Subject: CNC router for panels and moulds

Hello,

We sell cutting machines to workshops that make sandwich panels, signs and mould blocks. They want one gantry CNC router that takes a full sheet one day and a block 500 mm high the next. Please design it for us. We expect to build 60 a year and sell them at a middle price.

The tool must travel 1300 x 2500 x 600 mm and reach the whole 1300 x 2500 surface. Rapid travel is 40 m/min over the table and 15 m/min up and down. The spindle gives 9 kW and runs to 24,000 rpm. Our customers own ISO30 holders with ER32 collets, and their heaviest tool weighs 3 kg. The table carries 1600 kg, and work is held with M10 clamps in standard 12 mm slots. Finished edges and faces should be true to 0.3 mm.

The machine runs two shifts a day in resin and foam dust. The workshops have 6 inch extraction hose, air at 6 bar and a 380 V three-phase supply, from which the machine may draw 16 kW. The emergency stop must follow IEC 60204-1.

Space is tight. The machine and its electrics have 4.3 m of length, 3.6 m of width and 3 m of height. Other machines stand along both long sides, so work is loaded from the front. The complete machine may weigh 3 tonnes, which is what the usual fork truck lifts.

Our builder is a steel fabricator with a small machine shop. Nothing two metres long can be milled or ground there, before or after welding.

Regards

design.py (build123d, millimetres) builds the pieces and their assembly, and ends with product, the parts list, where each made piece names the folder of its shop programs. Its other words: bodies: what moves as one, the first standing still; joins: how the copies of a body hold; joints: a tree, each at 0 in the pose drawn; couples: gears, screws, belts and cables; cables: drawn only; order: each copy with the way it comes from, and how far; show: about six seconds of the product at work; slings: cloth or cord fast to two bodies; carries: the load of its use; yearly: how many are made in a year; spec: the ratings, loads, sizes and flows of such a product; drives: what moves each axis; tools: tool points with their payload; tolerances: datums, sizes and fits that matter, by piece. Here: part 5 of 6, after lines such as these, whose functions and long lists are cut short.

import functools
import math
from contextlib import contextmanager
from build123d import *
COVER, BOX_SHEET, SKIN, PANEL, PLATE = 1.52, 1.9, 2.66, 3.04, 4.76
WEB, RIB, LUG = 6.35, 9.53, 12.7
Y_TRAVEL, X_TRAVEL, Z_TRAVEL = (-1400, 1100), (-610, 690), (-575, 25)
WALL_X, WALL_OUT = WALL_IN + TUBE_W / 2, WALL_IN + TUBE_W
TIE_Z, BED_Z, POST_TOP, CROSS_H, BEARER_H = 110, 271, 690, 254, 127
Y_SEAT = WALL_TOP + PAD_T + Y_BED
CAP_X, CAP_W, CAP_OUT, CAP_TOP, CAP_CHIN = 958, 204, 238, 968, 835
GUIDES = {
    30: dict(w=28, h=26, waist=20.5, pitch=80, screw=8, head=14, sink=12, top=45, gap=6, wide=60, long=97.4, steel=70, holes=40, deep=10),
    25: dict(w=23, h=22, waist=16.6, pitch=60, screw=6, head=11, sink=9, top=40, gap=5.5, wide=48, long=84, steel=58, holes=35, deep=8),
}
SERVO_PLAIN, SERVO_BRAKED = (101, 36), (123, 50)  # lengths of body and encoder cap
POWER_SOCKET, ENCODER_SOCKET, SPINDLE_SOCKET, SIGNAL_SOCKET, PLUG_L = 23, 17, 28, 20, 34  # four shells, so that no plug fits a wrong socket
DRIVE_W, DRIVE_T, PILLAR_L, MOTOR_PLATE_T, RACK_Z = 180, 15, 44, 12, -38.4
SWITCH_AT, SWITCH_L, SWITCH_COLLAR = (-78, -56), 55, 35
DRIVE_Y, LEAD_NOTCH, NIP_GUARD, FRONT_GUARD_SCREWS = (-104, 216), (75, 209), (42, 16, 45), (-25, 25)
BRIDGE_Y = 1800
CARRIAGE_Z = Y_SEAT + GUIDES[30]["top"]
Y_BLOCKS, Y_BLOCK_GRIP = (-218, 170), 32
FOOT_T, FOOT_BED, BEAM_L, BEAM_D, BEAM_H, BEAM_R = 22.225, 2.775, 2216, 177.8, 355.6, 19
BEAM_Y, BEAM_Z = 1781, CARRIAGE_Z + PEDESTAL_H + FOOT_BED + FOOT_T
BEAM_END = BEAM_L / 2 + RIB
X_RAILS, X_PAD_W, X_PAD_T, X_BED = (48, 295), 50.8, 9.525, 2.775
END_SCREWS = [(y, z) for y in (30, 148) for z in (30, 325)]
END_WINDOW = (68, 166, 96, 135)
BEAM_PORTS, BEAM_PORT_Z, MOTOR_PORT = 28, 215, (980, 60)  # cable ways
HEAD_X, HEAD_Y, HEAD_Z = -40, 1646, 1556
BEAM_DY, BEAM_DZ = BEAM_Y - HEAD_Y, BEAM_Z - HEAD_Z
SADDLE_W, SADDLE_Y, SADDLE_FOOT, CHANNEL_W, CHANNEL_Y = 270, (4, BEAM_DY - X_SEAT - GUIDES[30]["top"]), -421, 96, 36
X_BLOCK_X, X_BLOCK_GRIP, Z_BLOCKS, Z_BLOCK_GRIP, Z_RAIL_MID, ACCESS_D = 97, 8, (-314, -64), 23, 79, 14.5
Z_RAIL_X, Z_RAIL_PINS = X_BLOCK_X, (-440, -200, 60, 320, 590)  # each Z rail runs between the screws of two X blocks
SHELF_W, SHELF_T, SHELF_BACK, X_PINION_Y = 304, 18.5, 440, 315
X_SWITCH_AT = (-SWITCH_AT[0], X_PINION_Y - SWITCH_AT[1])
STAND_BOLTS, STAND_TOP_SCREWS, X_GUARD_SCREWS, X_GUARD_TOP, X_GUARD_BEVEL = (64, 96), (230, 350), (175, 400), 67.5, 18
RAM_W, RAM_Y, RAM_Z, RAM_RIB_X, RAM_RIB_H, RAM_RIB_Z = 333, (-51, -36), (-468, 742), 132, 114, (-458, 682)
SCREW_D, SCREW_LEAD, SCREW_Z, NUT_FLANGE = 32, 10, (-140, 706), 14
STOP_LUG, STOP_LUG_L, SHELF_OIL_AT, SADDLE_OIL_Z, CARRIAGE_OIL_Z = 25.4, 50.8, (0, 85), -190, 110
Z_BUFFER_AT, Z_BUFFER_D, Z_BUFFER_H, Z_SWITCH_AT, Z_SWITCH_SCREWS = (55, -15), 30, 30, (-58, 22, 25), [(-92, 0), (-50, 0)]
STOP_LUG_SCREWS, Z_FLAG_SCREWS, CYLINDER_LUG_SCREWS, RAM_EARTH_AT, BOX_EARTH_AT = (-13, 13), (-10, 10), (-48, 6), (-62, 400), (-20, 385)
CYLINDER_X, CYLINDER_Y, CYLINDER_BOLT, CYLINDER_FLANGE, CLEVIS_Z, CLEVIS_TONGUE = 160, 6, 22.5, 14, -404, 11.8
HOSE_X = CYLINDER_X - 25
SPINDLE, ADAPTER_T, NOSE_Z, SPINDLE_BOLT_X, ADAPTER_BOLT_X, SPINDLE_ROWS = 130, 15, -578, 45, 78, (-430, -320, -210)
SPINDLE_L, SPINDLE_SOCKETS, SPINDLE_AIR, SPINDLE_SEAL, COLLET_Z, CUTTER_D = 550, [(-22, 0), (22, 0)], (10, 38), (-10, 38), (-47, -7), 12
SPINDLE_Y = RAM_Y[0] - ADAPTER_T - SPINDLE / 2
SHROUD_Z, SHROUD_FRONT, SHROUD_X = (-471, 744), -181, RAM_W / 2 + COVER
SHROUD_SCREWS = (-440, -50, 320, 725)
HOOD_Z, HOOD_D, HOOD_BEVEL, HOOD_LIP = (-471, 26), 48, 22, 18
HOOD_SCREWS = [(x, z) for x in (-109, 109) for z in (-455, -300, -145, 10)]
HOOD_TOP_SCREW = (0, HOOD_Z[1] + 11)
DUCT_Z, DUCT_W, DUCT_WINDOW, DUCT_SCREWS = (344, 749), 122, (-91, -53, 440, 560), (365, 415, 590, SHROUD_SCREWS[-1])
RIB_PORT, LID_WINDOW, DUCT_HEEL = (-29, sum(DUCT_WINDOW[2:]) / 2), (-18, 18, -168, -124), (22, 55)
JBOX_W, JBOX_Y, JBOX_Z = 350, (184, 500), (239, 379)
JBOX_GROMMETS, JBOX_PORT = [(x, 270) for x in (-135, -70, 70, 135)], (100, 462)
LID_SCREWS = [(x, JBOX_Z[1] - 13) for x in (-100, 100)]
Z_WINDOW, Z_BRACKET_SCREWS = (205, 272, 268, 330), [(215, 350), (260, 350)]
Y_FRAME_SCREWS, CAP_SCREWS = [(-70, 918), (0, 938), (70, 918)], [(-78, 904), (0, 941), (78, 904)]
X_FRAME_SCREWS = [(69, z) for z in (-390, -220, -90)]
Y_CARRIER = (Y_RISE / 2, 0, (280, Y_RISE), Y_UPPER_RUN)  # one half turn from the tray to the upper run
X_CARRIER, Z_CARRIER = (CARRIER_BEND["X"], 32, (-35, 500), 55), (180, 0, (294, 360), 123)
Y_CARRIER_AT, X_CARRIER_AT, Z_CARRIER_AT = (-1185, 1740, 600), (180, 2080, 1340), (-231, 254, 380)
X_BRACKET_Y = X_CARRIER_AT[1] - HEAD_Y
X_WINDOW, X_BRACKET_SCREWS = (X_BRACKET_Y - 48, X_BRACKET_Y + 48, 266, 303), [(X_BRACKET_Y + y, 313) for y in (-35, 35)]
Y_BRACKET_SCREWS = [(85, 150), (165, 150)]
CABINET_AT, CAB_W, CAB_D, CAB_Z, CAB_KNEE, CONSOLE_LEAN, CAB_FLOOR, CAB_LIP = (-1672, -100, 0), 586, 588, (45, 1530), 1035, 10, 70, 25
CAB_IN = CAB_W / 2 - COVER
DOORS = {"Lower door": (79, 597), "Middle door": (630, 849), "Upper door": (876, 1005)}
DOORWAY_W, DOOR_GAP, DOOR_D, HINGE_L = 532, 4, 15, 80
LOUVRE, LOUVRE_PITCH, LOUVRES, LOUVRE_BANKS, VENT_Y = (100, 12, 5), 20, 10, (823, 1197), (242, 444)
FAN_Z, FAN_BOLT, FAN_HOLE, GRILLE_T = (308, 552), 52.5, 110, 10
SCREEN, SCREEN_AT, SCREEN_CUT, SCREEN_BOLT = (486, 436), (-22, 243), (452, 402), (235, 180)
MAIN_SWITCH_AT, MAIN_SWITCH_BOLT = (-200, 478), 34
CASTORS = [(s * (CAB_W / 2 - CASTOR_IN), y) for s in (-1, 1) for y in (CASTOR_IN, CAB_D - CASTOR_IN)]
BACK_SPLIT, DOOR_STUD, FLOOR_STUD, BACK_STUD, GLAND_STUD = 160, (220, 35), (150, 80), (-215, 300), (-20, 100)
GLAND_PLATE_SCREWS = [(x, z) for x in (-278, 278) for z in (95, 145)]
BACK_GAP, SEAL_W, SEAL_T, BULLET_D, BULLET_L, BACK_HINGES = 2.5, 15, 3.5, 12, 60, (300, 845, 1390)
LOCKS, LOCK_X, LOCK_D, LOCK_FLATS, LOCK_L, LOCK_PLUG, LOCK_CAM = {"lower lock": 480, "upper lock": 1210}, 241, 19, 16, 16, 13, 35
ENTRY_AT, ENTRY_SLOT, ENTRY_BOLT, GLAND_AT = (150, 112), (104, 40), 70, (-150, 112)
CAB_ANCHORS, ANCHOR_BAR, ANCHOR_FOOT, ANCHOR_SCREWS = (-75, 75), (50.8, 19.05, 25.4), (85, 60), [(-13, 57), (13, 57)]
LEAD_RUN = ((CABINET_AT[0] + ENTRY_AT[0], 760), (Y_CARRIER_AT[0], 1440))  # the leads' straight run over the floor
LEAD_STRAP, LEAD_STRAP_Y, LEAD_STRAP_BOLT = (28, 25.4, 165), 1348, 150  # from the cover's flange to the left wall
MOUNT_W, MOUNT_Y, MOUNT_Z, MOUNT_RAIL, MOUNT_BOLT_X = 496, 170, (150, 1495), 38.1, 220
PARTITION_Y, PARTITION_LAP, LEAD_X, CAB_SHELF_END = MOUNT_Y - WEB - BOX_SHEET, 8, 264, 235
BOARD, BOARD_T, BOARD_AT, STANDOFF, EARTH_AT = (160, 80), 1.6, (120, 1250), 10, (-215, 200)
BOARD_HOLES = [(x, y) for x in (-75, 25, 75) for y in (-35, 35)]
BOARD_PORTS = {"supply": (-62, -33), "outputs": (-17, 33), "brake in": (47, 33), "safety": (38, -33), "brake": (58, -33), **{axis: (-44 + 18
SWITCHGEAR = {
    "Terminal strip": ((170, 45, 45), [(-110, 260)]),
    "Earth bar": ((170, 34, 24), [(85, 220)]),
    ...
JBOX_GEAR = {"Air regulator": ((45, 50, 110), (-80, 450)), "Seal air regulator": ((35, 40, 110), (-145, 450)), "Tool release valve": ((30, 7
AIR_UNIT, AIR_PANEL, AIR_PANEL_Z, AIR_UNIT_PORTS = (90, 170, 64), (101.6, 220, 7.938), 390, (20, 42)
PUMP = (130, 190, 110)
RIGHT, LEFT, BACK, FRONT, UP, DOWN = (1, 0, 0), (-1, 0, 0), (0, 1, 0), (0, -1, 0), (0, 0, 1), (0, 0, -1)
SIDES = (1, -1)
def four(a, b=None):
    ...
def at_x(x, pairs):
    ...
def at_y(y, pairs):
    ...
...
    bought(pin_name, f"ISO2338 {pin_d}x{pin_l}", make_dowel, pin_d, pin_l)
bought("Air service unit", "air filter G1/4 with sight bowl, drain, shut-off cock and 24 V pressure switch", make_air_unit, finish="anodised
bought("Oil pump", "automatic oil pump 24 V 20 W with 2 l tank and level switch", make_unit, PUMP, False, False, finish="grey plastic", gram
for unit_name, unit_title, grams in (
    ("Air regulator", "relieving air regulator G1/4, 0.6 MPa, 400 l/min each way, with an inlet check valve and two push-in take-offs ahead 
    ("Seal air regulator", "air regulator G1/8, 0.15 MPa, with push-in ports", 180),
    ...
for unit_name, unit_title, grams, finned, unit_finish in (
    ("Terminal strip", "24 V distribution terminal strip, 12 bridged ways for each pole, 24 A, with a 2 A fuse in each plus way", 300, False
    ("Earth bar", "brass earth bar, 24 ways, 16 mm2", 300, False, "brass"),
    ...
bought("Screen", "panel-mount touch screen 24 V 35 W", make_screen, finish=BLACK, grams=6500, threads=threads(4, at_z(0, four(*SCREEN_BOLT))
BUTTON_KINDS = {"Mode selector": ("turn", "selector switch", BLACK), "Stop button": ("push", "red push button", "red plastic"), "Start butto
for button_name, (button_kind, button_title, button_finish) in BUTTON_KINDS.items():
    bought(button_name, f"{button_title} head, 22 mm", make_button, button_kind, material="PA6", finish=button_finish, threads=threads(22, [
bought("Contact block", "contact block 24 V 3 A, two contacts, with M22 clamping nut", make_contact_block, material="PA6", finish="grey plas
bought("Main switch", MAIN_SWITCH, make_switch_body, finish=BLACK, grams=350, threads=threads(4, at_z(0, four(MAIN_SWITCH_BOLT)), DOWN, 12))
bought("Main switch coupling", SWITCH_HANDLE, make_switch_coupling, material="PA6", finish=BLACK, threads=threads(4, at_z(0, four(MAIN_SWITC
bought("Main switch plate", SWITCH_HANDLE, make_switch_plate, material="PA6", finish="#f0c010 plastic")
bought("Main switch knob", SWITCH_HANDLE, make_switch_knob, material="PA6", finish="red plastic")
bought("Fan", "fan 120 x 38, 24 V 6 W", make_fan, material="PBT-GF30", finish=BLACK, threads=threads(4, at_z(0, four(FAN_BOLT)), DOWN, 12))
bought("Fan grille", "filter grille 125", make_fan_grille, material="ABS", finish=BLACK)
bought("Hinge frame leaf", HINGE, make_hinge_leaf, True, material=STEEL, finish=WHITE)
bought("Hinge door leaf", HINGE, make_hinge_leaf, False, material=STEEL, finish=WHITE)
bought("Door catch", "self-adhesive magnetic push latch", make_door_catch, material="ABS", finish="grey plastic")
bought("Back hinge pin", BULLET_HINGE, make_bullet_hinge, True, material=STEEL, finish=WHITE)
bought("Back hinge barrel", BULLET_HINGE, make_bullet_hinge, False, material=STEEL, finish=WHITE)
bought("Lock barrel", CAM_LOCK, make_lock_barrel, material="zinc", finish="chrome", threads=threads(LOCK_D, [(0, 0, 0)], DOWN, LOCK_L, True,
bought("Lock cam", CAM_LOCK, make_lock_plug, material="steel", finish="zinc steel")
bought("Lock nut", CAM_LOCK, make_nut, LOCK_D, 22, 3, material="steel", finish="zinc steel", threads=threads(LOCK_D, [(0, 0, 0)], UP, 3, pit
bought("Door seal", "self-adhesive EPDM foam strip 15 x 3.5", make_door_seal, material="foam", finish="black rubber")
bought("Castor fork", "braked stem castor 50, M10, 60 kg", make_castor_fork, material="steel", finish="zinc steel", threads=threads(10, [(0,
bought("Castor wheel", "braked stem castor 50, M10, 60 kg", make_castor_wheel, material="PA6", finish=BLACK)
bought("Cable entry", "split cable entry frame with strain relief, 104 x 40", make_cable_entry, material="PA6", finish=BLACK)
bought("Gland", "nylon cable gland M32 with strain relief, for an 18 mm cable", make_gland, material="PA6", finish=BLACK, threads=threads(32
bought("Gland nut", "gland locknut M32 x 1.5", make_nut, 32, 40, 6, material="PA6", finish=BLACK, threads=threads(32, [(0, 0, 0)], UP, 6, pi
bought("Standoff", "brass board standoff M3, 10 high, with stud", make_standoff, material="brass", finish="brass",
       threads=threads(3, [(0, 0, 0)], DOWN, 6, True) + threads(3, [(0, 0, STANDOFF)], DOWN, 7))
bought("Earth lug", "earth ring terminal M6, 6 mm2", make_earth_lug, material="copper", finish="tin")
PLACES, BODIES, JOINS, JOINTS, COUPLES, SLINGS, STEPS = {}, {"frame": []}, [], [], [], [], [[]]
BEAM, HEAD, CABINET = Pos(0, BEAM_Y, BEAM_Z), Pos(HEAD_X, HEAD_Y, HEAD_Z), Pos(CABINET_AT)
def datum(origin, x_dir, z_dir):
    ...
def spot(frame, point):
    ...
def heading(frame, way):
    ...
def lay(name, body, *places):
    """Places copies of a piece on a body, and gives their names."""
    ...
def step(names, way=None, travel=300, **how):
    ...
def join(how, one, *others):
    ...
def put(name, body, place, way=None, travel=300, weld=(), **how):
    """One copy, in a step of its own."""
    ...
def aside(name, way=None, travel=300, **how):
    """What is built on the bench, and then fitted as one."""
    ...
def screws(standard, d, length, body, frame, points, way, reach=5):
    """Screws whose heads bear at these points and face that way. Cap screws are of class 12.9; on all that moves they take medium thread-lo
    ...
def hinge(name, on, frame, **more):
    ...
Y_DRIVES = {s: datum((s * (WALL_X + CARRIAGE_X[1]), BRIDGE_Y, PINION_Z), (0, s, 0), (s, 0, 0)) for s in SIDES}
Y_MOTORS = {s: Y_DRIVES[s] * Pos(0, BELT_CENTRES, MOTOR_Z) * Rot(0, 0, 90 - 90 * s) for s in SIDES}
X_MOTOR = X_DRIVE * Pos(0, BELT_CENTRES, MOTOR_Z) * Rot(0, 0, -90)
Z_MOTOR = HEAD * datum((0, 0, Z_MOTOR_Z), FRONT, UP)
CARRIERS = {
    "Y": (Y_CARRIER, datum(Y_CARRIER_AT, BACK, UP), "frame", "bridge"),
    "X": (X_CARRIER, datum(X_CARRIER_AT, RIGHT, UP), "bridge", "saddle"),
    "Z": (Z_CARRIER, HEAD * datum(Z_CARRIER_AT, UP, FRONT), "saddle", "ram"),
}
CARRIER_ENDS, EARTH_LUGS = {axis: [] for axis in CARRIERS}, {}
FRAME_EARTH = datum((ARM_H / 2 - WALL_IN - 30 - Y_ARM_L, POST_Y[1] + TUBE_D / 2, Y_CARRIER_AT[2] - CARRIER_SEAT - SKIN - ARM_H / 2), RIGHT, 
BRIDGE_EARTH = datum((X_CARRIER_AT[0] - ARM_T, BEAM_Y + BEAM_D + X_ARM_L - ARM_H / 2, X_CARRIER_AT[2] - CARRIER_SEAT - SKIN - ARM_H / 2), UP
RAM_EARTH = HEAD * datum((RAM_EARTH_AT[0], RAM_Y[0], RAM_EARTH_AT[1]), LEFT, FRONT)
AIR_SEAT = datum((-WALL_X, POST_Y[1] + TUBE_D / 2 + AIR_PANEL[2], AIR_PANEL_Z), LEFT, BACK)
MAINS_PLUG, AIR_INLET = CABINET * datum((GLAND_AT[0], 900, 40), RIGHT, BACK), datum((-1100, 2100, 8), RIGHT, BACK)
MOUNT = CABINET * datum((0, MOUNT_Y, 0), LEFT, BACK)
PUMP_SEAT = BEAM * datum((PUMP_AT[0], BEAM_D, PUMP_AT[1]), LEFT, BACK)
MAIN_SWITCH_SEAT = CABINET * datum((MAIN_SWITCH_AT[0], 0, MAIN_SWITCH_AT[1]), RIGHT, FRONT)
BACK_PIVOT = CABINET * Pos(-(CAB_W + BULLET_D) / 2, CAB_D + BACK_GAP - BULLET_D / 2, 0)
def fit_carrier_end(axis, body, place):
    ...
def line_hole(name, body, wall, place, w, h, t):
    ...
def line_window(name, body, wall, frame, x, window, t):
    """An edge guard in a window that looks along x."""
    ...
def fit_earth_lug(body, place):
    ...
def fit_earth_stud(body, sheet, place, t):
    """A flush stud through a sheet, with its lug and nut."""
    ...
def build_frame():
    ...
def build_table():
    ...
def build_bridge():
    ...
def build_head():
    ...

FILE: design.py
def build_junction_box():
    with aside("Junction box", BACK, 500):
        box = put("Junction box", "saddle", HEAD)

        def clinch(points, way):
            join("press", box, *step(lay("Clinch nut", "saddle", *(HEAD * Plane(p, z_dir=way).location for p in points)), way, 20))

        clinch([(x + u, y + v, JBOX_Z[0]) for size, (x, y) in JBOX_GEAR.values() for u, v in ears(size)], DOWN)
        fit_earth_stud("saddle", box, HEAD * datum((*BOX_EARTH_AT, JBOX_Z[0]), BACK, UP), BOX_SHEET)
        line_hole("Floor grommet", "saddle", box, HEAD * datum((*JBOX_PORT, JBOX_Z[0]), RIGHT, DOWN), 36, 36, BOX_SHEET)
        for s, y, axis, window, holes in zip(SIDES, JBOX_Y, "XZ", (X_WINDOW, Z_WINDOW), (X_BRACKET_SCREWS, Z_BRACKET_SCREWS)):
            clinch(at_y(y + s * BOX_SHEET, LID_SCREWS), (0, s, 0))
            clinch(at_x(s * (JBOX_W / 2 - BOX_SHEET), holes), (-s, 0, 0))
            put(f"{axis} carrier bracket", "saddle", HEAD, (s, 0, 0))
            line_window(f"{axis} window edging", "saddle", box, HEAD, s * (JBOX_W / 2 + SKIN), window, BOX_SHEET + SKIN)
            screws("ISO7380", 4, 8, "saddle", HEAD, at_x(s * (JBOX_W / 2 + SKIN), holes), (s, 0, 0))
        join("snap", box, *step(lay("Grommet", "saddle", *(HEAD * datum(p, RIGHT, FRONT) for p in at_y(JBOX_Y[0], JBOX_GROMMETS))), FRONT, 30))
    floor = HEAD * Pos(0, 0, JBOX_Z[0] + BOX_SHEET)
    screws("ISO4762", 6, 12, "saddle", floor, [(s * (SHELF_W + LUG) / 2, y, 0) for s in SIDES for y in STAND_TOP_SCREWS], UP)
    for name, (size, at) in JBOX_GEAR.items():
        put(name, "saddle", floor * Pos(at), UP)
        screws("ISO7380", 4, 8, "saddle", floor * Pos(at), at_z(2, ears(size)), UP)
    put("Junction lid", "saddle", HEAD, UP)
    for y, way in ((JBOX_Y[0] - COVER, FRONT), (JBOX_Y[1] + COVER, BACK)):
        screws("ISO7380", 4, 6, "saddle", HEAD, at_y(y, LID_SCREWS), way)


def fit_covers():
    for k, s in enumerate(SIDES):
        for front, way in ((True, 1), (False, -1)):
            start = y_bellows_span(front)[0]
            fixed, moving = y_bellows_span(front)[::way]
            frames = [put("Y bellows end frame", "frame", Pos(s * CAP_X, fixed + way * WEB / 2, 0), UP), put("Y bellows frame", "bridge", Pos(s * CAP_X, moving - way * PANEL / 2, 0), UP, 120)]
            screws("ISO7380", 5, 10, "frame", Pos(s * CAP_X, fixed, 0), at_y(-way * PLATE, CAP_SCREWS), (0, -way, 0))
            screws("ISO7380", 5, 10, "bridge", Pos(s * CAP_X, moving, 0), at_y(-way * PANEL, Y_FRAME_SCREWS), (0, -way, 0))
            fit_bellows(f"{HAND[s]} {'front' if front else 'rear'} bellows", "frame", "bridge", Pos(s * CAP_X, start, 0), UP, frames)
        with aside(f"{HAND[s]} end cover", (s, 0, 0)):
            put(f"{HAND[s]} end cover", "bridge", BEAM * Pos(s * (BEAM_END + PLATE / 2), 0, 0))
            frame = put("X bellows end frame", "bridge", Pos(s * (BEAM_END - WEB / 2), HEAD_Y, HEAD_Z), (-s, 0, 0))
            screws("ISO7380", 5, 10, "bridge", Pos(0, HEAD_Y, HEAD_Z), at_x(s * (BEAM_END + PLATE), X_FRAME_SCREWS), (s, 0, 0))
        screws("ISO7380", 6, 12, "bridge", BEAM, at_x(s * (BEAM_END + PLATE), END_SCREWS), (s, 0, 0))
        fit_bellows(f"{HAND[s]} beam bellows", "bridge", "saddle", HEAD * Pos(x_bellows_span(s)[0], 0, 0), FRONT, [frame, f"X bellows frame-{k + 1}"])
    put("Y carrier bracket", "bridge", BEAM * Pos(-BEAM_END - PLATE, 0, 0), LEFT)
    screws("ISO7380", 5, 16, "bridge", BEAM, at_x(-BEAM_END - PLATE - SKIN, Y_BRACKET_SCREWS), LEFT)
    line_window("Y window edging", "bridge", "Bulkhead-2", BEAM, -BEAM_END - PLATE - SKIN, END_WINDOW, RIB + PLATE + SKIN)
    with aside("Ram cover", FRONT):
        lid = put("Ram cover top", "ram", HEAD * Pos(0, 0, SHROUD_Z[1]), UP, weld=[put("Ram cover", "ram", HEAD)])
        line_hole("Top edging", "ram", lid, HEAD * Pos(0, sum(LID_WINDOW[2:]) / 2, SHROUD_Z[1]), LID_WINDOW[1] - LID_WINDOW[0], LID_WINDOW[3] - LID_WINDOW[2], COVER)
    for s, heights in ((1, SHROUD_SCREWS), (-1, SHROUD_SCREWS[:-1])):
        screws("ISO7380", 5, 10, "ram", HEAD, [(s * SHROUD_X, sum(RAM_Y) / 2, z) for z in heights], (s, 0, 0))
    face = HEAD * Pos(0, SHROUD_FRONT, 0)
    with aside("Spindle hood", FRONT):
        put("Hood top", "ram", face * Pos(0, 0, HOOD_Z[1]), UP, weld=[put("Spindle hood", "ram", face)])
    screws("TAPPING", 4.2, 9.5, "ram", face, at_y(-COVER, HOOD_SCREWS + [HOOD_TOP_SCREW]), FRONT)
    line_window("Duct edging", "ram", put("Cable duct", "ram", HEAD, LEFT), HEAD, -SHROUD_X - SKIN, DUCT_WINDOW, SKIN)
    screws("ISO7380", 5, 12, "ram", HEAD, [(-SHROUD_X - SKIN, sum(RAM_Y) / 2, z) for z in DUCT_SCREWS], LEFT)
    for axis, (shape, frame, fixed, moving) in CARRIERS.items():
        if not CARRIER_ENDS[axis]:
            fit_carrier_end(axis, fixed, frame)
        fit_carrier_end(axis, moving, frame * Pos(shape[2][0], 0, shape[2][1]) * Rot(180 * (axis == "Z"), 0, 0))
        carrier = put(f"{axis} cable carrier", fixed if axis == "Z" else moving, frame, UP, 100)
        join("snap", carrier, *CARRIER_ENDS[axis])
        SLINGS.append([carrier, fixed, moving])


def fit_bellows(name, fixed, moving, place, way, frames):
    bellows = put(name, fixed, place, way, 130)
    join("glue", bellows, *frames)
    SLINGS.append([bellows, fixed, moving])


def build_cabinet():
    floor = put("Cabinet floor", "frame", CABINET * Pos(0, 0, CAB_FLOOR))
    fit_earth_stud("frame", floor, CABINET * datum((*FLOOR_STUD, CAB_FLOOR), BACK, UP), PLATE)
    for x in CAB_ANCHORS:
        put("Anchor block", "frame", CABINET * Pos(x, CAB_D, 0), DOWN, weld=[floor])
    for x, y in CASTORS:
        step(lay("Castor fork", "frame", CABINET * Pos(x, y, 0)) + lay("Castor wheel", "frame", CABINET * Pos(x, y, 0)), DOWN, 40)
        put("Nut M10", "frame", CABINET * Pos(x, y, CAB_FLOOR + PLATE), UP)
    shell = put("Cabinet shell", "frame", CABINET, FRONT, 700, weld=[floor])
    right = put("Right cabinet side", "frame", CABINET * Pos(CAB_W / 2, 0, 0), RIGHT, weld=[floor, shell])
    partition = put("Partition", "frame", CABINET * Pos(0, PARTITION_Y, 0), LEFT, 650, weld=[right, floor])
    bars = [put("Mounting bar", "frame", CABINET * Pos(0, PARTITION_Y, z), LEFT, 650, weld=[right]) for z in MOUNT_RAILS]
    for low, _ in list(DOORS.values())[1:]:
        put("Cabinet shelf", "frame", CABINET * Pos(0, 0, low), LEFT, 650, weld=[shell, partition])
    left = put("Left cabinet side", "frame", CABINET * Pos(-CAB_W / 2, 0, 0), LEFT, weld=[floor, shell, partition, *bars])
    keepers = [put("Lock keeper", "frame", CABINET * Pos(CAB_W / 2 - CAB_LIP, CAB_D - COVER, z), weld=[right], path=[[-30, 0, 0], [0, 50, 0]]) for z in LOCKS.values()]
    join("weld", left, *step(lay("Back hinge pin", "frame", *(BACK_PIVOT * Pos(0, 0, z) for z in BACK_HINGES)), LEFT))
    for name, (low, high) in DOORS.items():
        body, pin = name.lower(), CABINET * Pos((DOORWAY_W - DOOR_GAP) / 2, -HINGE_OUT, 0)
        leaves = []
        for z in (low + 60, high - 60) if high - low > 200 else ((low + high) / 2,):
            pair = step(lay("Hinge frame leaf", "frame", pin * Pos(0, 0, z)) + lay("Hinge door leaf", body, pin * Pos(0, 0, z)), path=[[-30, 0, 0], [0, -100, 0]])
            join("weld", pair[0], shell)  # spot welds
            leaves.append(pair[1])
        door = put(name, body, CABINET * datum((0, 0, low), RIGHT, FRONT), weld=leaves, path=[[-2, 0, 0], [0, -100, 0]])
        fit_earth_stud(body, door, CABINET * datum((DOOR_STUD[0], 0, high - DOOR_STUD[1]), LEFT, BACK), COVER)
        hinge(body, "frame", pin * Pos(0, 0, (low + high) / 2), range=[0, 185 if high < POST_TOP else 159])  # until it meets the machine
    join("glue", shell, *step(lay("Door catch", "frame", *(CABINET * Pos(-DOORWAY_W / 2, 0, high - 50) for low, high in DOORS.values())), path=[[0, 30, 0], [100, 0, 0], [0, 700, 0]]))
    join("snap", partition, *step(lay("Grommet", "frame", *(CABINET * datum(p, RIGHT, BACK) for p in at_y(PARTITION_Y + BOX_SHEET, LEAD_WAYS))), BACK, 30))
    put("Main switch coupling", "lower door", MAIN_SWITCH_SEAT * Pos(0, 0, -COVER), path=[[0, 40, 0], [40, 0, 0], [0, 650, 0]])
    put("Main switch plate", "lower door", MAIN_SWITCH_SEAT, FRONT)
    screws("ISO7380", 4, 20, "lower door", MAIN_SWITCH_SEAT, at_z(GRILLE_T, four(MAIN_SWITCH_BOLT)), UP)
    put("Main switch knob", "lower door", MAIN_SWITCH_SEAT, FRONT)
    console = CABINET * CONSOLE.location
    for name, at in zip(BUTTON_KINDS, BUTTONS):
        put(name, "frame", console * Pos(at), heading(console, UP))
        put("Contact block", "frame", console * Pos(*at, -COVER), path=[heading(console, move) for move in ((0, 0, -25), (-120, 0, 0), (0, 0, 200))])
    put("Screen", "frame", console * Pos(SCREEN_AT), heading(console, UP))
    screws("ISO7380", 4, 8, "frame", console * Pos(SCREEN_AT), at_z(-COVER, four(*SCREEN_BOLT)), DOWN, 400)
    for y, z in FANS:
        seat = CABINET * datum((CAB_W / 2, y, z), BACK, RIGHT)
        put("Fan", "frame", seat * Pos(0, 0, -COVER), LEFT, 100)
        put("Fan grille", "frame", seat, RIGHT, 100)
        screws("ISO7380", 4, 20, "frame", seat, at_z(GRILLE_T, four(FAN_BOLT)), UP)
    with aside("Mounting plate", BACK, 400):
        put("Mounting plate", "frame", MOUNT)
        for name, (size, places) in SWITCHGEAR.items():
            step(lay(name, "frame", *(MOUNT * Pos(at) for at in places)), BACK)
        screws("ISO7380", 4, 8, "frame", MOUNT, [(x + u, y + v, 2) for size, places in SWITCHGEAR.values() for x, y in places for u, v in ears(size)], UP)
        step(lay("Standoff", "frame", *(MOUNT * Pos(BOARD_AT) * Pos(at) for at in BOARD_HOLES)), BACK)
        put("Interface board", "frame", MOUNT * Pos(*BOARD_AT, STANDOFF), BACK)
        screws("ISO4762", 3, 6, "frame", MOUNT * Pos(BOARD_AT), at_z(STANDOFF + BOARD_T, BOARD_HOLES), UP)
        fit_earth_lug("frame", MOUNT * Pos(EARTH_AT) * Rot(0, 0, 90))
        put("Main switch", "frame", MAIN_SWITCH_SEAT * Pos(0, 0, -MOUNT_Y), BACK)
        screws("ISO7380", 4, 16, "frame", MAIN_SWITCH_SEAT, at_z(WEB - MOUNT_Y, four(MAIN_SWITCH_BOLT)), UP)
    screws("ISO4762", 6, 16, "frame", MOUNT, [(s * MOUNT_BOLT_X, y, 0) for s in SIDES for y in MOUNT_RAILS], UP)
    back = CABINET * Pos(0, CAB_D, 0)
    with aside("Gland plate", BACK):
        plate = put("Gland plate", "frame", back)
        put("Door sill", "frame", back, FRONT, weld=[plate])
        fit_earth_stud("frame", plate, back * datum((GLAND_STUD[0], COVER, GLAND_STUD[1]), UP, FRONT), COVER)
        put("Gland", "frame", back * datum((GLAND_AT[0], COVER, GLAND_AT[1]), RIGHT, BACK), BACK)
        put("Gland nut", "frame", back * datum((GLAND_AT[0], 0, GLAND_AT[1]), RIGHT, FRONT), FRONT)
        entry = back * datum((ENTRY_AT[0], COVER, ENTRY_AT[1]), RIGHT, BACK)
        put("Cable entry", "frame", entry, BACK)
        screws("TAPPING", 4.2, 9.5, "frame", entry, [(s * ENTRY_BOLT, 0, 3) for s in SIDES], UP)
    screws("TAPPING", 4.2, 9.5, "frame", back, at_y(COVER, GLAND_PLATE_SCREWS), BACK)
    hang_service_door(back * Pos(0, BACK_GAP, 0), keepers)


def hang_service_door(inside, keepers):
    body = "service door"
    seats = [inside * datum((LOCK_X, SKIN, z), RIGHT, BACK) for z in LOCKS.values()]
    hinge(body, "frame", BACK_PIVOT * Pos(0, 0, BACK_HINGES[1]), range=[0, 180], after=dict.fromkeys(LOCKS, 90))
    with aside("Service door", path=[[0, 0, BULLET_L / 2], [-10, 0, 0], [0, 300, 0]]):
        door = put("Cabinet back", body, inside)
        join("weld", door, *step(lay("Back hinge barrel", body, *(BACK_PIVOT * Pos(0, 0, z) for z in BACK_HINGES)), FRONT))
        fit_earth_stud(body, door, inside * datum((BACK_STUD[0], SKIN, BACK_STUD[1]), RIGHT, FRONT), SKIN)
        join("glue", door, put("Door seal", body, inside, FRONT))
        for lock, seat, keeper in zip(LOCKS, seats, keepers):
            put("Lock barrel", body, seat, BACK)
            put("Lock nut", body, seat * Pos(0, 0, -SKIN - 3), FRONT)
            hinge(lock, body, seat, range=[0, 90], holds_by=[put("Lock cam", lock, seat, FRONT), keeper])


JOINTS += [
    {"name": "Y", "type": "slide", "on": "frame", "moves": "bridge", "at": [WALL_X, BRIDGE_Y, CARRIAGE_Z], "axis": BACK, "range": Y_TRAVEL},
    {"name": "X", "type": "slide", "on": "bridge", "moves": "saddle", "at": [HEAD_X, HEAD_Y + SADDLE_Y[1], BEAM_Z + sum(X_RAILS) / 2], "axis": RIGHT, "range": X_TRAVEL},
    {"name": "Z", "type": "slide", "on": "saddle", "moves": "ram", "at": [HEAD_X, HEAD_Y, HEAD_Z + sum(Z_BLOCKS) / 2], "axis": UP, "range": Z_TRAVEL},
]
build_frame()
build_table()
Y_SERVO = build_bridge()
X_SERVO, Z_SERVO, SPINDLE_MOTOR = build_head()
build_junction_box()
fit_covers()
with aside("Cabinet", LEFT):
    build_cabinet()
for anchor_x in CAB_ANCHORS:
    anchor_seat = CABINET * Pos(anchor_x, CAB_D + COVER, 0)
    put("Cabinet anchor", "frame", anchor_seat, BACK)
    screws("ISO4762", 8, 20, "frame", anchor_seat, at_y(WEB, ANCHOR_SCREWS), BACK)
strap_seat = Pos(-WALL_OUT, LEAD_STRAP_Y, 0)
with aside("Lead cover", UP):
    lead_cover = put("Lead cover", "frame", datum((*LEAD_RUN[0], 0), Vector(LEAD_RUN[1]) - Vector(LEAD_RUN[0]), UP))
    put("Cover strap", "frame", strap_seat, UP, weld=[lead_cover])
screws("ISO4762", 8, 16, "frame", strap_seat, [(-PLATE, 0, LEAD_STRAP_BOLT)], LEFT)
put("Mains plug", "frame", MAINS_PLUG, UP)
put("Air coupling", "frame", AIR_INLET, UP)


# ---------------------------------------------------------------- cables and hoses

CABLES, LOOM_R, LOOM_SPLIT = [], 66, 28
# Each line's diameter, and its place across and up in the loom
LINES = {
    "spindle power": (14, -18, -9), "spindle signal": (8, -38, -9), "Z power": (11, -18, 9), "Z encoder": (7, -38, 9), "valve": (5, -28, 14), "earth": (5, -28, -14),
    "X power": (10, 18, -9), "X encoder": (7, 38, -9), "X switch": (4, 44, 0), "Z switch": (4, 18, 9), "air": (8, 38, 9), "pump": (5, 28, -14), "air switch": (4, 28, 14),
    "Y right power": (10, -5, -9), "Y right encoder": (7, 5, -9), "Y right switch": (4, 1, -15),
    "Y left power": (10, -5, 9), "Y left encoder": (7, 5, 9), "Y left switch": (4, 1, 15),
}
AIR_HOSE, OIL_TUBE, LUG_END = "#202020 plastic", "grey plastic", (0, -20, 3)


def run(body, frame, corners, radius, across=RIGHT):
    """Stations (body, point, way, across) along a line through corners, with round bends."""
    corners, across = [spot(frame, c) for c in corners], Vector(heading(frame, across))
    ways = [(b - a).normalized() for a, b in zip(corners, corners[1:])]
    stations = [(body, corners[0], ways[0], across)]
    for corner, a, b in zip(corners[1:], ways, ways[1:]):
        angle = a.get_angle(b)
        if angle > 0.1:
            reach, before = radius * math.tan(math.radians(angle / 2)), across
            across = across.rotate(Axis((0, 0, 0), a.cross(b)), angle)
            stations += [(body, corner - a * reach, a, before), (body, corner + b * reach, b, across)]
    return stations + [(body, corners[-1], ways[-1], across)]


def in_carrier(axis, across):
    shape, frame, fixed, moving = CARRIERS[axis]
    edges, frame = carrier_path(shape).order_edges(), frame * Rot(90, 0, 0)
    arcs = 4 if axis == "Y" else 2
    marks = [(fixed, edges[0], 0), *((moving, edges[1], k / arcs) for k in range(arcs)), *((moving, edge, 1) for edge in edges[1:])]
    return [(body, spot(frame, edge @ t), Vector(heading(frame, edge % t)), Vector(across)) for body, edge, t in marks]


def lane(stations, a, b):
    return [(body, p + across * a + way.cross(across) * -b, way, across) for body, p, way, across in stations]


def port(body, frame, point, way):
    return [(body, spot(frame, point), Vector(heading(frame, way)), None)]


def backward(stations):
    return [(body, p, -way, across) for body, p, way, across in reversed(stations)]


def onward(stations, frame, d, straight, *corners):
    """The stations, carried on straight ahead and then through these corners."""
    body, p, way, _ = stations[-1]
    return stations + run(body, frame, [*(spot(frame.inverse(), q) for q in (p, p + way * straight)), *corners], 3.3 * d)[1:]


def cable(d, stations, finish="black rubber"):
    kept = [s for s, after in zip(stations, stations[1:]) if (after[1] - s[1]).dot(s[2]) > 1] + stations[-1:]
    CABLES.append({"d": d, "finish": finish, "through": [[body, [round(v, 1) for v in p], [round(v, 3) for v in way]] for body, p, way, _ in kept]})


def terminal(name, row, k, copy=0):
    """A terminal of a unit on the mounting plate: row 1 is the upper one, k counts from the left."""
    (w, h, d), (x, y) = SWITCHGEAR[name][0], SWITCHGEAR[name][1][copy]
    return x + (k - (int(w / 14) - 1) / 2) * 14, y + row * (h / 2 - 7), d - 12


def board_port(name):
    return BOARD_AT[0] + BOARD_PORTS[name][0], BOARD_AT[1] + BOARD_PORTS[name][1], STANDOFF + BOARD_T


def gear_face(name, way, height, along=0):
    """A port on a side of a unit in the junction box."""
    (w, h, _), (x, y) = JBOX_GEAR[name]
    return Vector(x + way[0] * w / 2 + abs(way[1]) * along, y + way[1] * h / 2 + abs(way[0]) * along, JBOX_Z[0] + height)


def plug_leads(frame, motor, lengths):
    """For a servo's power and encoder cable: where it turns toward its plug, and the plug's end."""
    return [[spot(frame.inverse() * motor, (x + PLUG_L + out, y, z)) for out in (far, 0)] for (x, y, z), far in zip(sockets(lengths), (42, 76))]


# The loom: out of the cabinet, over the floor, through the Y carrier into the beam, and through the X carrier to the junction box
Y_ENTRY, X_ENTRY, OUTLET = Vector(Y_CARRIER_AT), Vector(X_CARRIER_AT), spot(CABINET, (ENTRY_AT[0], 430, ENTRY_AT[1]))
BEAM_ENTRY, RISER_Y = Vector(Y_ENTRY.X, BEAM_Y + sum(END_WINDOW[:2]) / 2, Y_ENTRY.Z + Y_CARRIER[2][1]), Y_ENTRY.Y - 200

LOOM = [
    run("frame", Pos(), [OUTLET + (0, 0, 150), OUTLET, (OUTLET.X, 560, OUTLET.Z), (OUTLET.X, 700, 18), *((x, y, 18) for x, y in LEAD_RUN), (Y_ENTRY.X, RISER_Y, 18), (Y_ENTRY.X, RISER_Y, 300)], LOOM_R),
    run("frame", Pos(), [(Y_ENTRY.X, RISER_Y, 400), (Y_ENTRY.X, RISER_Y, Y_ENTRY.Z), Y_ENTRY], LOOM_R) + in_carrier("Y", RIGHT) + run("bridge", Pos(BEAM_ENTRY), [(0, 80, 0), (0, 0, 0), (80, 0, 0)], LOOM_R),
    run("bridge", Pos(), [BEAM_ENTRY + (300, 0, 0), BEAM_ENTRY + (400, 0, 0), (-500, BEAM_ENTRY.Y, X_ENTRY.Z), (-400, BEAM_ENTRY.Y, X_ENTRY.Z)], LOOM_R, BACK),
    run("bridge", Pos(0, BEAM_ENTRY.Y, X_ENTRY.Z), [(-350, 0, 0), (-300, 0, 0), (-150, -34, 0), (0, -34, 0), (0, 62, 0)], LOOM_R, BACK),
    run("bridge", Pos(0, X_ENTRY.Y, X_ENTRY.Z), [(0, -80, 0), (0, 0, 0), (100, 0, 0)], LOOM_R, LEFT),
    in_carrier("X", BACK) + run("saddle", Pos(HEAD_X + JBOX_W / 2, X_ENTRY.Y, X_ENTRY.Z + X_CARRIER[2][1]), [(5, 0, 0), (-5, 0, 0)], LOOM_R, BACK)[1:],
]
# Its front half goes on through the box and the Z carrier into the ram
Z_ENTRY, DUCT_ENTRY = Vector(Z_CARRIER_AT) + (0, -2, -81), Vector(Z_CARRIER_AT[0], -72.5, sum(DUCT_WINDOW[2:]) / 2)
Z_LOOM = [
    run("saddle", HEAD, [(100, X_BRACKET_Y - LOOM_SPLIT, 284), (20, X_BRACKET_Y - LOOM_SPLIT, 284), Z_ENTRY + (120, 0, 0), Z_ENTRY + (70, 0, 0)], LOOM_R, UP),
    run("saddle", HEAD * Pos(Z_ENTRY), [(60, 0, 0), (0, 0, 0), (0, 0, 55)], 55, UP) + in_carrier("Z", RIGHT)
    + run("ram", HEAD * Pos(DUCT_ENTRY), [(0, -33.5, 165), (0, -33.5, 140), (0, 0, 80), (0, 0, 0), (110, 0, 0)], 55),
]


def from_cabinet(name, start, sections):
    """A line from its terminal to the end of so many sections of the loom."""
    d, a, b = LINES[name]
    level = 232 + 3 * list(LINES).index(name)
    return backward(onward(backward(lane(sum(LOOM[:sections], []), a, b)), MOUNT, d, 80, (*start[:2], level), start))


def line(name, start, sections, frame, straight, *corners, to_ram=False):
    d, a, b = LINES[name]
    cable(d, onward(from_cabinet(name, start, sections) + lane(sum(Z_LOOM, []), b, -a - LOOM_SPLIT) * to_ram, frame, d, straight, *corners))


def wire_y_drives():
    for copy, s in enumerate(SIDES):
        label, mouth = f"Y {HAND[s].lower()}", Vector(s * MOTOR_PORT[0], BEAM_Y + BEAM_D, BEAM_Z + MOTOR_PORT[1])

        def out_of_beam(x, z):
            over = [(at, BEAM_ENTRY.Y + x, 1420 + z) for at in (-280, 200)] + [(800, 1880 + x, mouth.Z + z)] if s > 0 else [(-1040, 1880 + x, mouth.Z + z)]
            return *over, *(mouth + (-x, y, z) for y in (x - 79, 48 + s * x))

        for kind, pole, x, (turn, plug) in zip(("power", "encoder"), (1, 4), (-6, 6), plug_leads(Pos(), Y_MOTORS[s], SERVO_PLAIN)):
            line(f"{label} {kind}", terminal("Servo drive", -1, pole, copy), 3 - copy, Pos(), 20, *out_of_beam(x, 0), (plug.X, mouth.Y + 48, 1020), turn, plug)
        notch = at_x(s * LEAD_NOTCH[0], ((250, -14), (LEAD_NOTCH[1], -14), (LEAD_NOTCH[1], 85), (40, 85)))
        guard = [spot(Y_DRIVES[s], p) for p in ((s * 200, 320, -14), *notch, (SWITCH_AT[0], -10, 78), (*SWITCH_AT, 60), (*SWITCH_AT, DRIVE_T + SWITCH_L - SWITCH_COLLAR))]
        line(f"{label} switch", board_port(label), 3 - copy, Pos(), 10, *out_of_beam(0, 9 * s), *guard)


def wire_head():
    for kind, pole, (turn, plug) in zip(("power", "encoder"), (1, 4), plug_leads(HEAD, X_MOTOR, SERVO_PLAIN)):
        line(f"X {kind}", terminal("Servo drive", -1, pole, 2), 6, HEAD, 70, (JBOX_PORT[0], X_BRACKET_Y + LINES[f"X {kind}"][1], plug.Z), turn, plug)
    for kind, pole, (turn, plug) in zip(("power", "encoder"), (1, 4), plug_leads(HEAD, Z_MOTOR, SERVO_BRAKED)):
        line(f"Z {kind}", terminal("Servo drive", -1, pole, 3), 6, HEAD, 20 + 15 * pole, (0, turn.Y, 640), turn, plug, to_ram=True)
    top = NOSE_Z + SPINDLE_L
    for kind, pole, (x, _) in zip(("power", "signal"), (7, 10), SPINDLE_SOCKETS):
        line(f"spindle {kind}", terminal("Spindle inverter", -1, pole), 6, HEAD, 65 + x, (x, SPINDLE_Y, 400), (x, SPINDLE_Y, top + PLUG_L), to_ram=True)
    drop = (JBOX_PORT[0] - 10, JBOX_PORT[1])
    line("X switch", board_port("X"), 6, HEAD, 40, (*drop, 284), (*drop, 120), (*X_SWITCH_AT, 120), (*X_SWITCH_AT, DRIVE_T + SWITCH_L - SWITCH_COLLAR))
    (air_x, z), (switch_x, _), (oil_x, _) = JBOX_GROMMETS[:3]
    line("Z switch", board_port("Z"), 6, HEAD, 30, (110, 452, 345), (switch_x, 205, 345), (switch_x, 205, z), (switch_x, 85, z), *(Vector(Z_SWITCH_AT) + (0, y, 0) for y in (63, SWITCH_L - SWITCH_COLLAR)))
    coil = gear_face("Tool release valve", RIGHT, 36)
    line("valve", terminal("Spindle inverter", -1, 11), 6, HEAD, 20, coil + (45, 30, 35), coil + (45, 0, 0), coil)

    # Air: from the shop's line through the filter on the frame to the box, and from there to both balance cylinders, the tool release and the spindle's seal
    d, a, b = LINES["air"]
    raw, clean = (Vector(AIR_UNIT[0] / 2, up, AIR_UNIT[2] / 2) for up in AIR_UNIT_PORTS)
    cable(d, onward(port("frame", AIR_INLET, (0, 0, 0), DOWN), AIR_SEAT, d, 360, raw + (100, 0, 0), raw), AIR_HOSE)
    line("air switch", terminal("CNC controller", -1, 12), 1, AIR_SEAT, 15, *at_y(72, ((130, 110), (-28, 110), (-28, AIR_UNIT[2] - 10))))
    hose = backward(onward(backward(lane(sum(LOOM[1:], []), a, b)), AIR_SEAT, d, 45, clean + (100, -60, 0), clean + (55, 0, 0), clean))
    inlet = gear_face("Air regulator", RIGHT, 54, 15)
    cable(d, onward(hose, HEAD, d, 120, inlet + (40, 0, 0), inlet), AIR_HOSE)
    for s in SIDES:
        outlet, elbow = gear_face("Air regulator", FRONT, 100, 10 * s), Vector(s * CYLINDER_X, CYLINDER_Y) + AIR_PORT
        down = at_x(s * HOSE_X, ((CYLINDER_Y, z), (CYLINDER_Y, 150), (-5, 110)))  # along the barrel, behind the ram's screw heads
        cable(6, onward(port("saddle", HEAD, outlet, FRONT), HEAD, 6, 30, *at_x(-s * air_x, ((215, 360), (215, z), (120, z))), *down, (elbow.X, elbow.Y, 40), elbow), AIR_HOSE)
    (_, _, high), (x, y) = JBOX_GEAR["Tool release valve"]
    cable(6, onward(port("saddle", HEAD, gear_face("Air regulator", RIGHT, 94, -10), RIGHT), HEAD, 6, 60, (x, y + 20, 333), (x, y + 20, JBOX_Z[0] + BOX_SHEET + high)), AIR_HOSE)
    hose = onward(port("saddle", HEAD, gear_face("Tool release valve", LEFT, 36), LEFT), HEAD, 6, 30, (20, 280, 335), Z_ENTRY + (130, 0, 36), Z_ENTRY + (90, 0, 14), Z_ENTRY + (70, 0, 14))
    cable(6, onward(hose + lane(Z_LOOM[1], 14, 0), HEAD * Pos(0, SPINDLE_Y, 0), 6, 130, (*SPINDLE_AIR, 400), (*SPINDLE_AIR, top)), AIR_HOSE)
    cable(6, run("saddle", HEAD, [gear_face("Air regulator", LEFT, 94), gear_face("Seal air regulator", RIGHT, 94)], 20), AIR_HOSE)
    hose = onward(port("saddle", HEAD, gear_face("Seal air regulator", FRONT, 94), FRONT), HEAD, 6, 25, Z_ENTRY + (130, 60, 36), Z_ENTRY + (105, -3, 0), Z_ENTRY + (70, -3, 0))
    cable(6, onward(hose + lane(Z_LOOM[1], 0, 3), HEAD * Pos(0, SPINDLE_Y, 0), 6, 111, (*SPINDLE_SEAL, 400), (*SPINDLE_SEAL, top)), AIR_HOSE)

    # Oil: the pump's cable leaves the loom behind the beam, and its tube takes that place to the manifold
    line("pump", terminal("CNC controller", -1, 13), 4, PUMP_SEAT, 20, (-620, 70, 40), (-PUMP[0] / 2, 70, 40))
    tube = backward(onward(backward(lane(LOOM[5], *LINES["pump"][1:])), PUMP_SEAT, 4, 150, (-560, 40, 90), (-PUMP[0] / 2, 40, 90)))
    inlet = gear_face("Oil manifold", RIGHT, 14)
    cable(4, onward(tube, HEAD, 4, 15, (140, 440, inlet.Z), (140, inlet.Y, inlet.Z), inlet), OIL_TUBE)
    x, y = SHELF_OIL_AT
    cable(4, onward(port("saddle", HEAD, inlet + (0, 0, z - inlet.Z), RIGHT), HEAD, 4, oil_x - inlet.X, (oil_x, y, z), (oil_x, y, 150), (x, y, 70), (x, y, BEAM_DZ + X_RAILS[0] + 20)), OIL_TUBE)


def bond_axes():
    """One earth wire from lug to lug: frame, beam, junction box and ram."""
    d, a, b = LINES["earth"]
    box = EARTH_LUGS["Junction box-1"]
    line("earth", terminal("Earth bar", -1, 5), 1, FRAME_EARTH, 40, (0, -80, 3), LUG_END)
    for stations, (start, back, *leaving), (end, ahead, *arriving) in (
        (lane(sum(LOOM[1:4], []), a, b), (FRAME_EARTH, 30, (0, -110, 3)), (BRIDGE_EARTH, 35, (-10, -75, 3))),
        (lane(LOOM[5], a, b), (BRIDGE_EARTH, 110, (0, -70, 90), (0, -70, 3)), (box, 35, (0, -110, 3))),
        (lane(Z_LOOM[1], -14, 0), (box, 40, (-70, -55, 8), (0, -55, 3)), (RAM_EARTH, 59, (0, -45, 3))),
    ):
        stations = backward(onward(backward(stations), start, d, back, *leaving, LUG_END))
        cable(d, onward(stations, end, d, ahead, *arriving, LUG_END))


def oil_guides():
    """Branches to the ball nut and all twelve guide blocks; their metering tees are left out"""

    def branch(body, frame, start, way, *corners):
        cable(4, onward(port(body, frame, start, way), frame, 4, 20, *corners), OIL_TUBE)

    x, y = SHELF_OIL_AT
    reach = {size: g["long"] / 2 + OIL_UNION for size, g in GUIDES.items()}
    branch("saddle", HEAD, (x, y, NUT_FLANGE / 2 + 20), DOWN, (0, 31, NUT_FLANGE / 2))
    for s in SIDES:
        for rail in X_RAILS:
            branch("saddle", HEAD, (x, y, BEAM_DZ + rail + 20), DOWN, (s * (X_BLOCK_X - reach[30]), y, BEAM_DZ + rail))
        front = RAM_Y[1] + GUIDES[25]["top"] - 7
        branch("saddle", HEAD, (x, y, SADDLE_OIL_Z + 20), DOWN, *at_x(s * Z_RAIL_X, ((y, SADDLE_OIL_Z), (front + 20, SADDLE_OIL_Z))))
        seat, union = Pos(s * WALL_X, BRIDGE_Y, CARRIAGE_Z), GUIDES[30]["top"] - 7
        cable(4, onward(port("bridge", PUMP_SEAT, (-s * 20, -PUMP[1] / 2, 12), FRONT), seat, 4, 85, (-s * 60, 171, 239), (0, 171, CARRIAGE_OIL_Z), (0, -20, CARRIAGE_OIL_Z), (0, -20, 13)), OIL_TUBE)
        for j, z_block, y_block in zip(SIDES, Z_BLOCKS, Y_BLOCKS):
            branch("saddle", HEAD, (s * Z_RAIL_X, front + 20, SADDLE_OIL_Z), FRONT, (s * Z_RAIL_X, front, z_block + j * reach[25]))
            branch("bridge", Pos(s * WALL_X, BRIDGE_Y, Y_SEAT), (0, -20, union + 20), DOWN, (0, y_block + j * reach[30], union))


def wire_cabinet():
    def wire(d, start, end, level):
        cable(d, run("frame", MOUNT, [start, (*start[:2], level), (*end[:2], level), end], 3.3 * d))

    def lead(frame, point, way, end, level, *via, straight=40):
        cable(5, onward(port("frame", frame, point, way), MOUNT, 5, straight, *via, (*end[:2], level), end))

    # Power
    x, z, deep = -MAIN_SWITCH_AT[0], MAIN_SWITCH_AT[1], SWITCH_BODY[1]
    entry = [spot(MOUNT.inverse() * CABINET, p) for p in at_x(GLAND_AT[0], ((900, 40), (820, 40), (700, GLAND_AT[1]), (490, GLAND_AT[1])))]
    feed = run("frame", MOUNT, [*entry, (x, z - 22, entry[-1].Z), (x, z - 22, deep)], 60)
    cable(18, feed)
    wire(14, (x, z + 22, deep), terminal("Breaker", 1, 1), 185)
    wire(12, terminal("Breaker", -1, 1), terminal("Mains filter", -1, 4), 125)
    wire(12, terminal("Mains filter", 1, 3), terminal("Contactor", 1, 1, 1), 130)
    wire(12, terminal("Mains filter", 1, 1), terminal("Drive breaker", 1, 1), 146)
    wire(8, terminal("Drive breaker", -1, 1), terminal("Contactor", 1, 1), 160)
    wire(8, terminal("Drive breaker", 1, 2), terminal("Control breaker", 1, 1), 100)
    wire(6, terminal("Control breaker", -1, 0), terminal("Power supply", -1, 2), 172)
    wire(6, terminal("Power supply", -1, 0), terminal("Logic supply", -1, 1), 130)
    wire(12, terminal("Contactor", -1, 0, 1), terminal("Spindle inverter", -1, 2), 222)
    wire(8, terminal("Spindle inverter", 1, 0), terminal("Braking resistor", -1, 12), 226)
    wire(8, terminal("Contactor", -1, 0), terminal("Servo drive", -1, 0), 198)
    for k, (end, level) in enumerate(((board_port("supply"), 222), (terminal("Terminal strip", 1, 6), 160))):
        wire(5, terminal("Power supply", 1, 3 + 2 * k), end, level)
    wire(5, terminal("Terminal strip", 1, 10), terminal("Safety relay", 1, 0), 178)
    wire(5, terminal("Logic supply", 1, 1), terminal("CNC controller", -1, 0), 208)
    wire(5, terminal("Terminal strip", 1, 8), terminal("Spindle inverter", -1, 10), 204)  # 24 V for the spindle's fan and sensors

    # Stop circuit
    for k in range(2):
        wire(4, terminal("Safety relay", -1, 1 - k), terminal("Contactor", -1, 2, k), 135 - 8 * k)
    wire(4, terminal("Safety relay", -1, 2), terminal("CNC controller", -1, 11), 230)
    wire(4, terminal("Safety relay", -1, 3), board_port("safety"), 236)
    wire(5, terminal("Safety relay", -1, 4), terminal("Spindle inverter", -1, 9), 212)
    wire(5, terminal("Safety relay", 1, 4), terminal("Servo drive", -1, 3, 3), 206)
    wire(4, terminal("Braking resistor", -1, 14), terminal("Safety relay", 1, 3), 242)
    wire(4, board_port("brake"), terminal("Servo drive", -1, 2, 3), 190)

    # Control
    for k in range(4):
        wire(5, terminal("CNC controller", -1, 2 + 2 * k), terminal("Servo drive", 1, 2, k), 190 + 6 * k)
        if k:
            wire(7, terminal("Servo drive", 1, 4, k - 1), terminal("Servo drive", 1, 0, k), 195)
            wire(5, terminal("Servo drive", 1, 3, k - 1), terminal("Servo drive", 1, 1, k), 214)  # stop and safe torque off, from drive to drive
    wire(5, terminal("CNC controller", -1, 10), terminal("Spindle inverter", 1, 1), 216)
    wire(5, terminal("CNC controller", 1, 13), board_port("outputs"), 70)
    wire(4, terminal("CNC controller", 1, 12), board_port("brake in"), 80)
    for k, (y, z) in enumerate(FANS):
        way = 1 if y == VENT_Y[0] else -1
        lead(CABINET, (CAB_IN - 19, y + 60 * way, z + 20 * way), (0, way, 0), terminal("Terminal strip", 1, k), 140 + 6 * k)
    console, (earth_way, screen_way, *button_ways) = CABINET * CONSOLE.location, [(-x, z) for x, z in LEAD_WAYS]
    lead(console, (*SCREEN_AT, -45), DOWN, terminal("CNC controller", 1, 0), 240, (*screen_way, -45), (*screen_way, 240))
    for at, way, end in zip(BUTTONS, button_ways, (terminal("CNC controller", 1, 4), terminal("CNC controller", 1, 6), terminal("Safety relay", 1, 1), terminal("Safety relay", 1, 2))):
        lead(console, (*at, -45 - COVER), DOWN, end, 300, (*way, -20), (*way, 300), straight=8)

    # Earth
    earth = terminal("Earth bar", -1, 11)
    cable(5, onward(feed[:5], MOUNT, 5, 140, (*earth[:2], 120), earth))  # the mains cable's earth core, which leaves its sheath inside the gland
    floor = EARTH_LUGS["Cabinet floor-1"]
    lead(MOUNT * Pos(EARTH_AT), (20, 0, 3), RIGHT, terminal("Earth bar", -1, 0), 70, (-120, EARTH_AT[1], 70))
    lead(floor, LUG_END, FRONT, terminal("Earth bar", -1, 1), 60, (*earth_way, -40), (*earth_way, 60))
    lead(EARTH_LUGS["Gland plate-1"], LUG_END, FRONT, terminal("Earth bar", -1, 3), 90, straight=25)
    earth = terminal("Earth bar", 1, 11)
    loop = at_x(-255, ((330, 95), (510, 95)))  # it pays out as the rear door opens
    strap = onward(port("frame", MOUNT, earth, UP), CABINET, 5, 100, *loop, (BACK_STUD[0], 540, 200), (BACK_STUD[0], 570, 235))
    cable(5, port("service door", EARTH_LUGS["Cabinet back-1"], LUG_END, FRONT) + backward(strap))
    for k, (name, (low, _)) in enumerate(DOORS.items()):
        strap = onward(port("frame", floor, LUG_END, FRONT), CABINET, 5, 85 + 7 * k, (255 + 7 * k, FLOOR_STUD[1] - 25, max(low + 15, 400)))
        cable(5, port(name.lower(), EARTH_LUGS[f"{name}-1"], LUG_END, FRONT) + backward(strap))


wire_y_drives()
wire_head()
bond_axes()
oil_guides()
wire_cabinet()

def copies(name):
    piece = MAKERS[name]()
    return [place * piece for place in PLACES[name]]


if __name__ == "__main__":
    assembly = Compound(children=[
        *copies("Cross beam"),  # Cross beam
        *copies("Levelling lug"),  # Levelling lug
        *copies("Levelling foot"),  # Levelling foot
        *copies("Nut M16"),  # Nut M16
        *copies("Right top beam"),  # Right top beam
        *copies("Tube cap"),  # Tube cap
        *copies("Post"),  # Post
        *copies("Stud"),  # Stud
        *copies("Lower tie"),  # Lower tie
        *copies("Sole plate"),  # Sole plate
        *copies("End buttress side"),  # End buttress side
        *copies("End buttress face"),  # End buttress face
        *copies("Middle buttress side"),  # Middle buttress side
        *copies("Middle buttress face"),  # Middle buttress face
        *copies("Y rail pad"),  # Y rail pad
        *copies("Y rack pad"),  # Y rack pad
        *copies("Buffer stem"),  # Buffer stem
        *copies("Buffer seat"),  # Buffer seat
        *copies("Y flag"),  # Y flag
        *copies("Cap gusset"),  # Cap gusset
        *copies("Cap cheek"),  # Cap cheek
        *copies("Cap soffit"),  # Cap soffit
        *copies("Cap front"),  # Cap front
        *copies("Left top beam"),  # Left top beam
        *copies("Tapped bearer"),  # Tapped bearer
        *copies("Cove end"),  # Cove end
        *copies("Wall skin"),  # Wall skin
        *copies("Rear tie"),  # Rear tie
        *copies("Tie plate"),  # Tie plate
        *copies("Cap screw M8x25"),  # Cap screw M8x25
        *copies("Rear wall"),  # Rear wall
        *copies("Hopper plate"),  # Hopper plate
        *copies("Hopper"),  # Hopper
        *copies("Dust spigot"),  # Dust spigot
        *copies("Y tray arm"),  # Y tray arm
        *copies("Y tray"),  # Y tray
        *copies("Air panel"),  # Air panel
        *copies("Y rail bed"),  # Y rail bed
        *copies("Y rack bed"),  # Y rack bed
        *copies("Carrier end"),  # Carrier end
        *copies("Button screw M5x8"),  # Button screw M5x8
        *copies("Earth lug"),  # Earth lug
        *copies("Cap screw M6x10"),  # Cap screw M6x10
        *copies("Air service unit"),  # Air service unit
        *copies("Button screw M4x8"),  # Button screw M4x8
        *copies("Table plank"),  # Table plank
        *copies("Countersunk screw M5x16"),  # Countersunk screw M5x16
        *copies("Narrow table strip"),  # Narrow table strip
        *copies("Wide table strip"),  # Wide table strip
        *copies("Y rail"),  # Y rail
        *copies("Cap screw M8x30"),  # Cap screw M8x30
        *copies("Rack"),  # Rack
        *copies("Cap screw M6x30"),  # Cap screw M6x30
        *copies("Long pin"),  # Long pin
        *copies("Buffer"),  # Buffer
        *copies("Y guide block"),  # Y guide block
        *copies("Right carriage"),  # Right carriage
        *copies("Cap screw M8x40"),  # Cap screw M8x40
        *copies("Hole plug"),  # Hole plug
        *copies("Dowel"),  # Dowel
        *copies("Left carriage"),  # Left carriage
        *copies("Beam"),  # Beam
        *copies("Beam foot"),  # Beam foot
        *copies("X rail pad"),  # X rail pad
        *copies("Bulkhead"),  # Bulkhead
        *copies("Buffer block"),  # Buffer block
        *copies("X flag"),  # X flag
        *copies("X rack pad"),  # X rack pad
        *copies("Under sheet"),  # Under sheet
        *copies("Sill"),  # Sill
        *copies("X tray arm"),  # X tray arm
        *copies("X tray"),  # X tray
        *copies("X tray ramp"),  # X tray ramp
        *copies("X rack bed"),  # X rack bed
        *copies("X rail bed"),  # X rail bed
        *copies("Foot bed"),  # Foot bed
        *copies("Cap screw M16x50"),  # Cap screw M16x50
        *copies("Guide pin"),  # Guide pin
        *copies("Bearing housing"),  # Bearing housing
        *copies("Drive bearing outer ring"),  # Drive bearing outer ring
        *copies("Drive bearing inner ring"),  # Drive bearing inner ring
        *copies("Bearing spacer"),  # Bearing spacer
        *copies("Drive shaft"),  # Drive shaft
        *copies("Drive plate"),  # Drive plate
        *copies("Key"),  # Key
        *copies("Pinion guard"),  # Pinion guard
        *copies("Cap screw M6x20"),  # Cap screw M6x20
        *copies("Pinion"),  # Pinion
        *copies("Large pulley"),  # Large pulley
        *copies("End washer"),  # End washer
        *copies("Countersunk screw M6x16"),  # Countersunk screw M6x16
        *copies("Striker"),  # Striker
        *copies("Cap screw M10x50"),  # Cap screw M10x50
        *copies("Washer M10"),  # Washer M10
        *copies("Cap screw M10x35"),  # Cap screw M10x35
        *copies("Set screw M8x25"),  # Set screw M8x25
        *copies("Home switch"),  # Home switch
        *copies("Pillar"),  # Pillar
        *copies("Timing belt"),  # Timing belt
        *copies("Servo"),  # Servo
        *copies("Servo rotor"),  # Servo rotor
        *copies("Motor plate"),  # Motor plate
        *copies("Cap screw M8x20"),  # Cap screw M8x20
        *copies("Small pulley"),  # Small pulley
        *copies("Set screw M5x6"),  # Set screw M5x6
        *copies("Washer M8"),  # Washer M8
        *copies("Cap screw M8x70"),  # Cap screw M8x70
        *copies("Set screw M5x20"),  # Set screw M5x20
        *copies("Guard band"),  # Guard band
        *copies("Guard side"),  # Guard side
        *copies("Button screw M5x10"),  # Button screw M5x10
        *copies("Motor plug"),  # Motor plug
        *copies("Encoder plug"),  # Encoder plug
        *copies("Carriage apron"),  # Carriage apron
        *copies("Port grommet"),  # Port grommet
        *copies("Motor cable grommet"),  # Motor cable grommet
        *copies("Oil pump"),  # Oil pump
        *copies("X rail"),  # X rail
        *copies("X guide block"),  # X guide block
        *copies("Ram plate"),  # Ram plate
        *copies("Ram rib"),  # Ram rib
        *copies("Cap screw M6x25"),  # Cap screw M6x25
